**Kick-off: single-use organ-on-chip microplate**

Our cell-biology customers grow small tissues in gel, with liquid flowing past, and want to run many at once on the robots, rockers and microscopes they already own. We need a lidded, disposable microplate with microfluidic cultures built into it. Plan for 20,000 a year.

**Cultures**
- At least 35 separate cultures per plate.
- Each has a gel lane with a liquid lane on both sides. Gel and liquid touch directly, with no membrane, for at least 2 mm.
- One pipetting fills the gel lane, with no more than 2.5 µL.
- Reservoirs hold 90 µL each, with the liquid at least 2 mm below the rim.
- The customer's rocker tilts ±7° and is the only drive. It must give at least 8 Pa between the ends of a lane.

**Equipment it must fit**
- SBS plate: 127.76 × 85.48 mm, 14.35 mm high without lid, each ±0.25 mm.
- 384-well pipetting: 4.5 mm pitch, A1 centred 12.13 and 8.99 mm from the edges.
- Microscopes look from below, with objectives corrected for 0.13 to 0.19 mm cover glass. The viewing face stays at least 1.5 mm above the foot.
- Readings are by fluorescence, so keep stray light between cultures low.
- Plate grippers press with up to 15 N on the middle 15 mm of each long side, up to 6 mm above the foot, lid on.
- Lid grippers take SBS lids, 127 × 85 × 10 mm, and lift with under 2 N.
- Incubator slots take 20 mm with the lid on. Lidded plates must stack without sliding off.
- Mass, empty with lid: under 90 g.

**Environment**
- Filled at about 22 °C, cultured at 37 °C in humid air, stored between 4 and 40 °C.
- The lid keeps out dust but lets the cultures breathe.
- Outside wiped with 70% ethanol. Supplied sterile, used once.
- Everything the culture touches must pass ISO 10993-5.

Processes and suppliers are open.

The designer's answer:

Heights are counted from the plate's foot.

## What the rocker and the wells dictate

A culture has three lanes with two ends each, so it needs six reservoir wells. It also needs a well kept clear above the tissue for light. The driving head depends on how far apart a lane's end wells are.

| Wells per culture | Cultures | Head at 7° | Verdict |
|---|---|---|---|
| 2 × 4 | 12 × 4 = 48 | 4.5 mm × sin 7° = 0.55 mm, 5.4 Pa | Too little head |
| 3 × 4 | 8 × 4 = 32 | 9 mm apart, 10.8 Pa | Too few cultures |
| **3 × 3** | 8 × 5 = 40 | 9 mm × sin 7° = 1.1 mm, 10.8 Pa | Chosen |

The 3 × 3 block puts the tissue under its middle well and leaves one row of 24 wells spare. In total, 240 wells feed lanes and 40 are for viewing. The other 104 open into the air gaps around the lanes and under the spare row, so warm air there cannot press on the thin window.

Each well is 3.6 mm square at the mouth, 3.2 mm at the floor and 11.5 mm deep. Filled to 2 mm below the rim it holds about 105 µL.

## Keeping gel in its lane without a membrane

| Boundary | Result |
|---|---|
| Row of posts, as wide as their gaps | 2 mm of contact needs a 4 mm row; the viewing well's floor is only 3.2 mm |
| **Low continuous ridge** | Contact along its whole length |

The chamber is 2.2 mm long, with lanes 0.30, 0.35 and 0.30 mm wide and 0.22 mm high. Two ridges, 0.1 mm wide and 0.055 mm high, hang from the roof between the lanes. The gel's surface pins on the ridge edge, and the liquid later meets it through the 0.165 mm opening below. At each end the ridge runs into a wall that turns away at 131° on the liquid side, so the gel does not find an easy corner to creep round.

The gel lane holds:
- pools under its two ports: 2 × π × 1² × 0.22 = 1.38 µL
- lane between them: 7 × 0.35 × 0.22 = 0.54 µL
- flared necks: about 0.05 µL

That is 1.97 µL, or 2.04 µL if gel also fills the space under both ridges. A lane 1 mm wide would need about 3 µL.

## Splitting the plate: black above, clear below

Fluorescence asks for dark well walls, while the roof over the tissue must be clear. One moulding cannot be both, so a black frame carries the wells and a clear port sheet forms the lanes.

The port sheet has a 0.7 mm roof with 0.2 mm walls below it. Resist exposed on glass could also make the ridges, but every plate would need its layers aligned. In a moulding, one half of the tool forms ports, walls and ridges together.

Gluing the sheet to the frame would put adhesive in every well. A laser can instead pass through the clear sheet and weld it to the black well walls, which are 1.3 mm wide there. The frame's ribs stop 0.2 mm short of this face, so the sheet seats on the well walls alone.

Two 1.0 mm pins in 1.3 mm sockets locate the sheet. They sit off centre, so it fits one way round. Play at a pin is 0.15 mm. The outermost culture is 54.4 mm from the pins' midpoint and the pins are 33.75 mm from it, so turning alone can shift that culture by 0.15 × 54.4 / 33.75 = 0.24 mm. With some sideways play added, the worst corner stays within 0.3 mm. The chamber has 0.5 mm to spare at each end of its viewing well.

## A floor the objectives accept

A polymer film could have the right thickness, but it is about twenty times less stiff than glass and would bow between its walls. The window is 0.15 mm borosilicate glass, 111 × 75 mm. Its underside is 1.78 mm above the foot.

Glass and polystyrene expand differently. The bond is therefore cured at 30 °C, midway between bench and incubator. A bimetal estimate gives about 7 MPa of tension in the glass at 37 °C, still to be tested. Storage is harsher: scaled by temperature, about 10 MPa at 40 °C, and 26 MPa of compression at 4 °C. What that does to the bond's edge has to be worked out before release.

## Room for two grippers and a stack

The body is 81.8 mm wide against a base of 85.48 mm, so a plain side would step back 1.8 mm behind the gripper pads. The flange is raised to 6.8 mm over the middle 21 mm of each long side. Posts 9 mm apart stand behind it, and ribs above tie them to the well block. With 15 N spread between two posts, the moment is 15 × 9 / 8 = 17 N·mm. The 1.1 mm wall, 5.7 mm high, has a section modulus of 5.7 × 1.1² / 6 = 1.15 mm³, which gives about 15 MPa in the wall. The posts and ribs bend too, and are still to be tested.

The lid overlaps the plate by 7 mm. Its rim then sits at 7.35 mm, clear of the raised flange, and the top is at 17.35 mm. An overlap of 4 mm would reach 20.35 mm. Eight ribs rest on the deck and leave a 1 mm gas gap. Nothing latches, so lifting takes only the lid's weight, 0.18 N.

A rim on the lid fits between lugs inside the next plate's skirt, with 0.26 mm of play a side.

The space between well block and side wall stays hollow. Filling it would add about 16 cm³, or 17 g, and take the plate to 98 g.

## Pieces and how they are made

| Piece | Material | Process at 20,000 a year | What it asks of the shape |
|---|---|---|---|
| Frame | Medical polystyrene, black | Injection moulding | 1° draft on wells and walls; walls near 1 mm; four gates in flats sunk 0.3 mm, so their stubs stay inside the footprint |
| Port sheet | Medical polystyrene, clear | Injection moulding on a heated nickel insert | All relief in one tool half; upright flanks, possible at 0.2 mm height |
| Window | Borosilicate glass 3.3 | Scribed and broken from drawn sheet | Plain rectangle |
| Lid | Medical polystyrene, clear | Injection moulding | Even 1.2 mm wall, draft |
| Bond line | UV-curing medical adhesive with silane, ISO 10993-5 | Bought | Flat wall faces that a film can touch |

## Building upwards from an upturned frame

1. Lay the port sheet on the upturned frame, pins in sockets. Clamp and laser-weld.
2. Plasma-treat the sheet, so that the lanes wet and the adhesive takes.
3. Transfer 0.02 mm of adhesive to the wall faces from a flat film. The ridges lie 0.145 mm deeper and stay dry.
4. Lay on the window and cure through it at 30 °C.
5. Test flatness and leaks, fit the lid, pouch and sterilise.

## Check against the brief

| Target | Verdict |
|---|---|
| 35 separate cultures | Met: 40; sealing to be tested |
| Direct contact, 2 mm | Met: 2.2 mm each side; pinning to be tested |
| Gel up to 2.5 µL | Met: 1.97 to 2.04 µL; filling in one go to be tested |
| 90 µL, 2 mm free | Met: about 105 µL |
| 8 Pa at 7° | Met: 10.8 Pa as a tilt begins, if the plate's long sides lie along the slope |
| SBS base, height, well positions | Met at nominal size; moulded tolerance to be tested |
| Cover glass 0.13 to 0.19 mm | Met: 0.15 mm |
| Viewing face 1.5 mm up | Met: 1.78 mm |
| Low stray light | To be tested: the well walls are black, but the clear sheet runs under all of them |
| Plate gripper, 15 N | Reach met: 6.8 mm high, 21 mm long; strength to be tested |
| Lid size, lift under 2 N | Met: 127 × 85 × 10 mm, 0.18 N |
| 20 mm with lid | Met: 17.35 mm |
| Stacking | Met at rest: 0.26 mm play a side; holding while a stack is carried or tipped is to be tested |
| Under 90 g | Met: 81 g |
| 4 to 40 °C, humidity, ethanol, sterility | To be tested, once the bond's stress at 4 °C is worked out and a sterilising method chosen |
| Dust out, gas in | 1 mm gap under a loose lid; to be tested |
| ISO 10993-5 | Adhesive bought to it; whole plate to be tested |
| 20,000 a year | Moulding suits it; one shift must finish a plate every 6 minutes, and the welding and bonding times are still to be worked out; not costed |

Still open:
- The lid is loose. Pushed fully across, it stands about 0.25 mm outside the base on one long side. Do the buyer's slots have room for that? If not, the lid needs guide ribs.
- The stacking rim has only 0.3 mm of upright face below its lead-in. If stacks slip when carried, it must be made taller.
- A pipette tip can pass through a port and touch the 0.15 mm window, so the robot must stop short of 12.4 mm below the rim. Can the buyer's robots hold that? If not, the ports must be narrowed to stop the tip.
- Liquid put into a vent well floods the air gap around that culture. Unless the buyer's pipetting heads can skip these wells, they need a cover that passes air.
- The 0.8 mm wide air gap just inside the sheet's edge wall has no vent. If warming loosens the window there in tests, a notch must join this gap to a vented one.

design.py (build123d, millimetres) builds the pieces and their assembly, and ends with product, the parts list, where each made piece names the folder of its shop programs. Its other words: bodies: what moves as one, the first standing still; joins: how the copies of a body hold; joints: a tree, each at 0 in the pose drawn; loose: taken away before the rest moves; order: each copy with the way it comes from, and how far; show: about six seconds of the product at work; stands: false if it is held, hung or bolted down; in_place: wound, tied or threaded where it sits; yearly: how many are made in a year; spec: the ratings, loads, sizes and flows of such a product.

FILE: design.py
"""Organ-on-chip microplate: 40 three-lane chips under a 384-well frame, with its lid.

Each piece is drawn the way up that it is used, well A1 at -x, +y."""

from build123d import *


DRAFT, RIB_DRAFT = 1, 0.5

# Frame: SBS plate, short flange
BASE_L, BASE_W, BASE_R, HEIGHT, FLANGE_H = 127.76, 85.48, 3.2, 14.35, 2.41
BODY_L, BODY_W, BODY_R, BODY_CUT = 124, 81.8, 1.8, 6  # SBS top; two cut corners mark the A1 end
WALL, EDGE_R = 1.1, 0.3
LEDGE_Z, DECK_Z = 1.5, HEIGHT - WALL
GRIP_L, GRIP_H = 21, 6.8  # raised flange in the middle of each long side
LUG_R, LUG_OUT, LUG_X, LUG_Y = 3.5, 0.6, (18, 45), 27  # lugs inside the skirt, which centre it on a lid in a stack
RIB_ROOT, RIB_X, END_RIBS, END_RIB_PITCH, POST_OUT = 0.8, 45, 5, 13.5, 1
LOW_RIB_X = (4.5, 22.5)  # these posts have ribs only from the deck to the height of the raised flange
RIB_BACK = 0.2  # ribs stop short of the weld face, so that the port sheet seats on the well walls alone
GATE_W, GATE_H, GATE_XS = 3, 1, [side * x for x in LUG_X for side in (-1, 1)]  # gates at the rear lugs
GATE_FLAT_L, GATE_FLAT_IN = 4, 0.3  # sunk flats keep the gates' stubs inside the footprint

# Wells: SBS 384, A1 at 12.13 and 8.99 from the edges
PITCH, COLUMNS, ROWS = 4.5, 24, 16
WELL, WELL_R, WELL_DEPTH = 3.6, 0.5, 11.5  # square mouth and depth
FLOOR_Z = HEIGHT - WELL_DEPTH
FIELD_L, FIELD_W = COLUMNS * PITCH, ROWS * PITCH
BLOCK_RIM = 0.8  # the well block's outer wall beyond the field

# Chips: each lies under 3 x 3 wells, and the last row of wells is spare
CHIP, CHIPS_X, CHIPS_Y = 3 * PITCH, 8, 5
CHIPS_AT, SPARE_AT = (0, PITCH / 2), (0, (PITCH - FIELD_W) / 2)
GEL_LANE, SIDE_LANE, CHAMBER_L = 0.35, 0.3, 2.2
LANE_H = 0.22  # height of the lanes
RIDGE_W, RIDGE_H = 0.1, 0.055  # pinning ridges, on the roof opposite the wettable glass
CHAMBER_W = GEL_LANE + 2 * (RIDGE_W + SIDE_LANE)
FEED_W, FEED_L, FEED_ANGLE = 0.4, 5.4, 49
PORT_D, VENT_D, POOL_D, NECK_R = 1.8, 1.6, 2, 1  # each lane flares into a round pool under its port
LANE_WALL, GRID_WALL = 0.4, 0.6
GRID_L, GRID_W = FIELD_L + GRID_WALL, FIELD_W + GRID_WALL
CELL, SPARE_W = CHIP - GRID_WALL, PITCH - GRID_WALL
PAD_L, PAD_OUT, PAD_X, PAD_Y = 4, 0.4, 48, 30  # pads on the grid's outer wall, two at each corner

# Port sheet and window
PANE_L, PANE_W = 111, 75
PORT_SHEET_T, WINDOW_T = 0.7, 0.15  # thicknesses
EDGE_WALL = 0.4  # carries the window's edge and corners, and shuts the gap behind them
BOND_T = 0.02  # adhesive between the walls and the window, counted in the lanes' height
RELIEF_H = LANE_H - BOND_T
SHEET_H = RELIEF_H + PORT_SHEET_T
LANE_Z = FLOOR_Z - PORT_SHEET_T - LANE_H
PIN_D, PIN_H, PIN_TAPER, SOCKET_D, SOCKET_DEPTH = 1, 1.2, 8, 1.3, 1.5  # two pins locate the port sheet in the frame
PINS_AT = [(side * 2 * CHIP, CHIPS_AT[1] + side * 1.5 * CHIP) for side in (-1, 1)]  # off centre, so it fits one way only

# Lid: SBS lid
LID_L, LID_W, LID_H, LID_R, LID_CUT, LID_WALL, ROOT_R = 127, 85, 10, 3, 6.8, 1.2, 0.4
LID_LAP, LID_LIFT = 7, 25  # how far its skirt comes down over the frame, and how far it is lifted
REST_X, REST_L, REST_W = (35, 52), 2.5, 0.8  # ribs that rest on the deck
STACK_L, STACK_W, STACK_R = 123.9, 81.6, 1.8  # rim that locates the next plate of a stack by its lugs
STACK_WALL, STACK_H, STACK_LEAD = 1, 0.8, 0.5  # the rim's section and lead-in
LID_TOP = LID_H - STACK_H
CEILING_Z = LID_TOP - LID_WALL
LID_Z = HEIGHT - LID_LAP
TOTAL_H = LID_Z + LID_H


def both_sides(xs, y):
    return [(sx * x, sy * y) for x in xs for sx in (-1, 1) for sy in (-1, 1)]


def downward(z):
    return Plane(origin=(0, 0, z), x_dir=(1, 0, 0), z_dir=(0, 0, -1))


def keyed_outline(length, width, cut, radius, inset=0):
    """A rounded rectangle with the two corners of the A1 end cut off."""
    with BuildSketch() as outline:
        Rectangle(length, width)
        chamfer(outline.vertices().group_by(Axis.X)[0], cut)
        if inset:
            offset(amount=-inset, kind=Kind.INTERSECTION)
        fillet(outline.vertices(), radius - inset)
    return outline.sketch


def frame_hollow():
    """The room under the frame: inside skirt and side wall, round the well block and between the ribs."""
    skirt_l, skirt_w = BASE_L - 2 * WALL, BASE_W - 2 * WALL
    lug_back = LUG_R - LUG_OUT
    with BuildPart() as hollow:
        with BuildSketch():
            RectangleRounded(skirt_l, skirt_w, BASE_R - WALL)
        extrude(amount=LEDGE_Z, taper=DRAFT)
        with BuildSketch(downward(LEDGE_Z)):
            with Locations(both_sides(LUG_X, skirt_w / 2 + lug_back) + both_sides([skirt_l / 2 + lug_back], LUG_Y)):
                Circle(LUG_R)
        extrude(amount=LEDGE_Z, taper=DRAFT, mode=Mode.SUBTRACT)
        with BuildSketch(Plane.XY.offset(LEDGE_Z)):
            add(keyed_outline(BODY_L, BODY_W, BODY_CUT, BODY_R, inset=WALL))
        extrude(amount=DECK_Z - LEDGE_Z, taper=DRAFT)
        with BuildSketch():
            Rectangle(GRIP_L - 2 * WALL, skirt_w)
        extrude(amount=GRIP_H - WALL, taper=DRAFT)

        with BuildSketch(downward(DECK_Z)):  # well block
            RectangleRounded(FIELD_L + 2 * BLOCK_RIM, FIELD_W + 2 * BLOCK_RIM, WALL)
        extrude(amount=DECK_Z - FLOOR_Z, taper=DRAFT, mode=Mode.SUBTRACT)
        with BuildSketch(Plane.XY.offset(FLOOR_Z)):  # sockets for the port sheet's pins, where well walls cross
            with Locations(PINS_AT):
                Circle(SOCKET_D / 2)
        extrude(amount=SOCKET_DEPTH, taper=DRAFT)

        # Ribs tie the well block to the side wall, where each runs on to the ledge as a post.
        ribs = ([RIB_X], FIELD_L / 2, FIELD_W / 2, FLOOR_Z + RIB_BACK)
        low_ribs = (LOW_RIB_X, FIELD_L / 2, FIELD_W / 2, GRIP_H)
        posts = ([RIB_X, *LOW_RIB_X], BODY_L / 2 - WALL - POST_OUT, BODY_W / 2 - WALL - POST_OUT, LEDGE_Z)
        for side_xs, x, y, end_z in (ribs, low_ribs, posts):
            with BuildSketch(downward(DECK_Z)):
                with Locations(both_sides(side_xs, (y + BASE_W / 2) / 2)):
                    Rectangle(RIB_ROOT, BASE_W / 2 - y)
                with GridLocations(x + BASE_L / 2, END_RIB_PITCH, 2, END_RIBS):
                    Rectangle(BASE_L / 2 - x, RIB_ROOT)
            extrude(amount=DECK_Z - end_z, taper=RIB_DRAFT, mode=Mode.SUBTRACT)
    return hollow.part


def well():
    with BuildPart() as pin:
        with BuildSketch(downward(HEIGHT)):
            Rectangle(WELL, WELL)
        extrude(amount=WELL_DEPTH)
        draft(pin.faces().filter_by(Plane.XY, reverse=True), downward(HEIGHT), DRAFT)
        fillet(pin.edges().filter_by(Plane.XY, reverse=True), WELL_R)
    return pin.part


def make_frame():
    with BuildPart() as frame:
        with BuildSketch():
            RectangleRounded(BASE_L, BASE_W, BASE_R)
        extrude(amount=FLANGE_H, taper=DRAFT)
        with BuildSketch(Plane.XY.offset(FLANGE_H)):
            add(keyed_outline(BODY_L, BODY_W, BODY_CUT, BODY_R))
        extrude(amount=HEIGHT - FLANGE_H, taper=DRAFT)
        fillet(frame.edges().group_by(Axis.Z)[-1], EDGE_R)
        with BuildSketch():
            Rectangle(GRIP_L, BASE_W)
        extrude(amount=GRIP_H, taper=DRAFT)
        with BuildSketch(downward(FLANGE_H)):
            with Locations([(x, -BASE_W / 2) for x in GATE_XS]):
                Rectangle(GATE_FLAT_L, 2 * GATE_FLAT_IN)
        extrude(amount=FLANGE_H, taper=DRAFT, mode=Mode.SUBTRACT)
        with BuildSketch():  # the gates' stubs at their longest
            with Locations([(x, BASE_W / 2 - GATE_FLAT_IN) for x in GATE_XS]):
                Rectangle(GATE_W, 2 * GATE_FLAT_IN)
        extrude(amount=GATE_H, taper=DRAFT)
        add(frame_hollow(), mode=Mode.SUBTRACT)
        with GridLocations(PITCH, PITCH, COLUMNS, ROWS):
            add(well(), mode=Mode.SUBTRACT)
    return frame.part


def lid_hollow():
    """The room under the lid, between its resting ribs."""
    with BuildPart() as hollow:
        with BuildSketch():
            add(keyed_outline(LID_L, LID_W, LID_CUT, LID_R, inset=LID_WALL))
        extrude(amount=CEILING_Z, taper=DRAFT)
        fillet(hollow.edges().group_by(Axis.Z)[-1], ROOT_R)
        with BuildSketch(downward(CEILING_Z)):
            with Locations(both_sides(REST_X, LID_W / 2 - LID_WALL)):
                Rectangle(REST_W, 2 * REST_L)
        extrude(amount=CEILING_Z - LID_LAP, taper=DRAFT, mode=Mode.SUBTRACT)
    return hollow.part


def make_lid():
    with BuildPart() as lid:
        with BuildSketch():
            add(keyed_outline(LID_L, LID_W, LID_CUT, LID_R))
        extrude(amount=LID_TOP, taper=DRAFT)
        fillet(lid.edges().group_by(Axis.Z)[-1], EDGE_R)
        with BuildSketch(Plane.XY.offset(LID_TOP)):
            add(keyed_outline(STACK_L, STACK_W, BODY_CUT, STACK_R))
        extrude(amount=STACK_H, taper=DRAFT)
        chamfer(lid.edges().group_by(Axis.Z)[-1], STACK_LEAD)
        with BuildSketch(downward(LID_H)):
            add(keyed_outline(STACK_L, STACK_W, BODY_CUT, STACK_R, inset=STACK_WALL))
        extrude(amount=STACK_H, taper=DRAFT, mode=Mode.SUBTRACT)
        add(lid_hollow(), mode=Mode.SUBTRACT)
    return lid.part


def chip_places():
    return [Pos(CHIPS_AT) * place for place in GridLocations(CHIP, CHIP, CHIPS_X, CHIPS_Y)]


def spare_places():
    return [Pos(SPARE_AT) * place for place in GridLocations(CHIP, 0, CHIPS_X, 1)]


def lanes(wall=0):
    """One chip's chamber, gel lane, four slanted feeds and six pools, with a wall round them if given."""
    with BuildSketch() as plan:
        with Locations(Pos(CHAMBER_L / 2, GEL_LANE / 2 + RIDGE_W) * Rot(Z=FEED_ANGLE) * Pos(0, FEED_W / 2)):
            Rectangle(FEED_L, FEED_W + 2 * wall, align=(Align.MIN, Align.CENTER))
        mirror(about=Plane.XZ)
        mirror(about=Plane.YZ)
        Rectangle(CHAMBER_L, CHAMBER_W + 2 * wall)
        Rectangle(2 * PITCH, GEL_LANE + 2 * wall)
        with GridLocations(2 * PITCH, PITCH, 2, 3):
            Circle(POOL_D / 2 + wall)
        necks = [corner for corner in plan.vertices() if PITCH / 2 < abs(corner.X) < PITCH]
        fillet(necks, NECK_R - wall)
    return plan.sketch


def lane_wall():
    with BuildSketch() as wall:
        add(lanes(LANE_WALL))
        add(lanes(), mode=Mode.SUBTRACT)
    return wall.sketch


def margin():
    """The air gap between the grid's outer wall, with its pads, and the edge wall."""
    with BuildSketch() as gap:
        Rectangle(PANE_L - 2 * EDGE_WALL, PANE_W - 2 * EDGE_WALL)
        Rectangle(GRID_L, GRID_W, mode=Mode.SUBTRACT)
        with Locations(both_sides([PAD_X], GRID_W / 2)):
            Rectangle(PAD_L, 2 * PAD_OUT, mode=Mode.SUBTRACT)
        with Locations(both_sides([GRID_L / 2], PAD_Y)):
            Rectangle(2 * PAD_OUT, PAD_L, mode=Mode.SUBTRACT)
    return gap.sketch


def chip_hollow():
    """One chip's lanes between their ridges, its six ports, and the air gap round its wall with two vents."""
    with BuildPart() as hollow:
        with BuildSketch():
            Rectangle(CELL, CELL)
            add(lane_wall(), mode=Mode.SUBTRACT)
        extrude(amount=RELIEF_H)  # so low a relief needs no draft, and upright flanks pin the gel
        with BuildSketch(downward(RELIEF_H)):
            with GridLocations(0, GEL_LANE + RIDGE_W, 1, 2):
                Rectangle(CHAMBER_L, RIDGE_W)
        extrude(amount=RIDGE_H, mode=Mode.SUBTRACT)
        with BuildSketch(Plane.XY.offset(RELIEF_H)):
            with GridLocations(2 * PITCH, PITCH, 2, 3):
                Circle(PORT_D / 2)
            with GridLocations(0, 2 * PITCH, 1, 2):
                Circle(VENT_D / 2)
        extrude(amount=PORT_SHEET_T)
    return hollow.part


def spare_hollow():
    """The air gap under three wells of the spare row, and their holes."""
    with BuildPart() as hollow:
        with BuildSketch():
            Rectangle(CELL, SPARE_W)
        extrude(amount=RELIEF_H)
        with BuildSketch(Plane.XY.offset(RELIEF_H)):
            with GridLocations(2 * PITCH, 0, 2, 1):
                Circle(PORT_D / 2)
            Circle(VENT_D / 2)
        extrude(amount=PORT_SHEET_T)
    return hollow.part


def port_sheet_hollow():
    """All lanes, air gaps and holes: one half of the mould forms them, in register."""
    chip, spare = chip_hollow(), spare_hollow()
    return Part([extrude(margin(), amount=RELIEF_H),
                 *(place * chip for place in chip_places()), *(place * spare for place in spare_places())])


def make_port_sheet():
    hollow = port_sheet_hollow()
    with BuildPart() as sheet:
        with BuildSketch():
            Rectangle(PANE_L, PANE_W)
        extrude(amount=SHEET_H, taper=DRAFT)
        with BuildSketch(Plane.XY.offset(SHEET_H)):
            with Locations(PINS_AT):
                Circle(PIN_D / 2)
        extrude(amount=PIN_H, taper=PIN_TAPER)
        add(hollow, mode=Mode.SUBTRACT)
    return sheet.part


def make_bond_line():
    """Adhesive that a flat transfer film leaves on the walls' faces; ridges and roof lie too deep to take any."""
    with BuildPart() as bond:
        with BuildSketch():
            Rectangle(PANE_L, PANE_W)
            add(margin(), mode=Mode.SUBTRACT)
            with Locations(spare_places()):
                Rectangle(CELL, SPARE_W, mode=Mode.SUBTRACT)
            with Locations(chip_places()):
                Rectangle(CELL, CELL, mode=Mode.SUBTRACT)
                add(lane_wall())
        extrude(amount=BOND_T)
    return bond.part


def make_window():
    with BuildPart() as window:
        with BuildSketch():
            Rectangle(PANE_L, PANE_W)
        extrude(amount=WINDOW_T)
    return window.part


TURNED_OVER = Location((0, 0, TOTAL_H), (0, 180, 0))

if __name__ == "__main__":
    assembly = Compound(children=[
        TURNED_OVER * make_frame(),  # Frame-1
        TURNED_OVER * Location((0, 0, LANE_Z + BOND_T)) * make_port_sheet(),  # Port sheet-1
        TURNED_OVER * Location((0, 0, LANE_Z)) * make_bond_line(),  # Bond line-1
        TURNED_OVER * Location((0, 0, LANE_Z - WINDOW_T)) * make_window(),  # Window-1
        TURNED_OVER * Location((0, 0, LID_Z)) * make_lid(),  # Lid-1
    ])


def turned(x, y, z):
    """Where a point of the upright plate lies in the assembly."""
    return [-x, y, round(TOTAL_H - z, 3)]


CHIP_X, CHIP_Y = CHIP / 2, CHIPS_AT[1]
GRIP_AT, LID_AT = turned(0, -BASE_W / 2, GRIP_H / 2), turned(LID_L / 2, 0, LID_Z + LID_H / 2)
TIP_TRAVEL = HEIGHT - LANE_Z  # a tip passes through the port and touches the window
PLATE_N, LID_N = 0.8, 0.18  # weights of the whole plate and of its lid

product = {
    "name": "Organ-on-chip microplate, 40 three-lane chips",
    "yearly": 20000,
    "pieces": {
        "Frame": {"folder": "frame", "material": "PS medical", "finish": "black plastic"},
        "Port sheet": {"folder": "port_sheet", "material": "PS medical", "finish": "#e2e3e0 sheen"},
        "Bond line": {"bought": "UV-curing medical adhesive with silane, ISO 10993-5", "material": "resin",
                      "finish": "#96989a plastic", "grams": 0.05},
        "Window": {"folder": "window", "material": "borosilicate glass 3.3", "finish": "clear"},
        "Lid": {"folder": "lid", "material": "PS medical", "finish": "clear"},
    },
    "bodies": {"plate": ["Frame-1", "Port sheet-1", "Bond line-1", "Window-1"], "lid": ["Lid-1"]},
    # A laser welds the clear port sheet, through its thickness, to the black well walls: the wells hold no glue.
    # The sheet is then plasma-treated, and the window is bonded by UV light at 30 C, midway between bench and incubator.
    "joins": [["Port sheet-1", "Frame-1", "weld"], ["Bond line-1", "Port sheet-1", "glue"], ["Window-1", "Bond line-1", "glue"]],
    # The lid has no guide: it lies on the deck with 0.8 to 1 of play, and is free once lifted by LID_LAP
    "joints": [{"name": "lid", "type": "slide", "on": "plate", "moves": "lid", "at": turned(0, 0, HEIGHT), "axis": [0, 0, -1],
                "range": [0, LID_LIFT], "loose": True}],
    "order": [
        {"put": ["Frame-1"]},
        {"put": ["Port sheet-1"], "from": [0, 0, 1], "travel": 15},
        {"put": ["Bond line-1"], "in_place": "poured"},
        {"put": ["Window-1"], "from": [0, 0, 1], "travel": 15},
        {"put": ["Lid-1"], "from": [0, 0, -1], "travel": 15},
    ],
    "show": [{"move": {"lid": LID_LIFT}, "seconds": 3}, {"move": {"lid": 0}, "seconds": 3}],
    "stands": False,
    "spec": {
        "size": [BASE_L, BASE_W, TOTAL_H], "grams": 81,
        "mates": [["Frame-1", "SBS plate"], ["Frame-1", "wells 384"], ["Frame-1", "SBS top"], ["Lid-1", "SBS lid"]],
        "wetted": ["Frame-1", "Port sheet-1", "Bond line-1", "Window-1"],
        "meets": ["water", "ethanol"], "range_c": [4, 40],
        # Capillary force fills the lanes and a separate rocker drives them; the pressure is a full well's head.
        "flows": [{"of": "water", "bar": 0.001, "bore": 0.2,
                   "in": turned(CHIP_X - PITCH, CHIP_Y + lane * PITCH, FLOOR_Z + 1),
                   "out": turned(CHIP_X + PITCH, CHIP_Y + lane * PITCH, FLOOR_Z + 1)} for lane in (-1, 0, 1)],
        "acts": [
            {"act": "plate grip", "mate": "gripper jaws", "grip": "Frame-1", "at": GRIP_AT, "by": ["raised flanges and their ribs"],
             "curve": [[0, 0], [0.1, 10]], "source": "usual value"},
            {"act": "lift", "mate": "bench", "grip": "Frame-1", "at": GRIP_AT, "by": ["weight"],
             "curve": [[0, 0], [0.1, PLATE_N], [50, PLATE_N]], "source": "worked"},
            {"act": "plate in nest", "mate": "SBS nest", "grip": "Frame-1", "at": GRIP_AT, "by": ["the nest's corner spring"],
             "curve": [[0, 0], [1, 3], [FLANGE_H, 1.5], [FLANGE_H + 0.1, 5]], "source": "usual value"},
            {"act": "plate lid", "joint": "lid", "from": 0, "to": LID_LIFT, "grip": "Lid-1", "at": LID_AT, "hold": "Frame-1",
             "by": [], "curve": [[0, LID_N], [LID_LIFT, LID_N]], "source": "worked"},
            {"act": "lower a tip into a port", "mate": "tip 10", "hold": "Frame-1", "at": turned(CHIP_X - PITCH, CHIP_Y, HEIGHT),
             "by": ["the window under the port"], "curve": [[0, 0], [TIP_TRAVEL, 0], [TIP_TRAVEL + 0.05, 0.5]],
             "source": "travel worked, force estimated"},
            {"act": "lower electrode pins into the wells", "mate": "electrode array", "hold": "Frame-1", "at": turned(0, 0, HEIGHT),
             "by": ["pins that hang free until their board lands on the deck"], "curve": [[0, 0], [10, 0], [10.1, 3]],
             "source": "estimated"},
            {"act": "refit the lid", "joint": "lid", "from": LID_LIFT, "to": 0, "grip": "Lid-1", "at": LID_AT, "hold": "Frame-1",
             "by": [], "curve": [[LID_LIFT, -LID_N], [0, -LID_N]], "source": "worked"},
        ],
    },
}
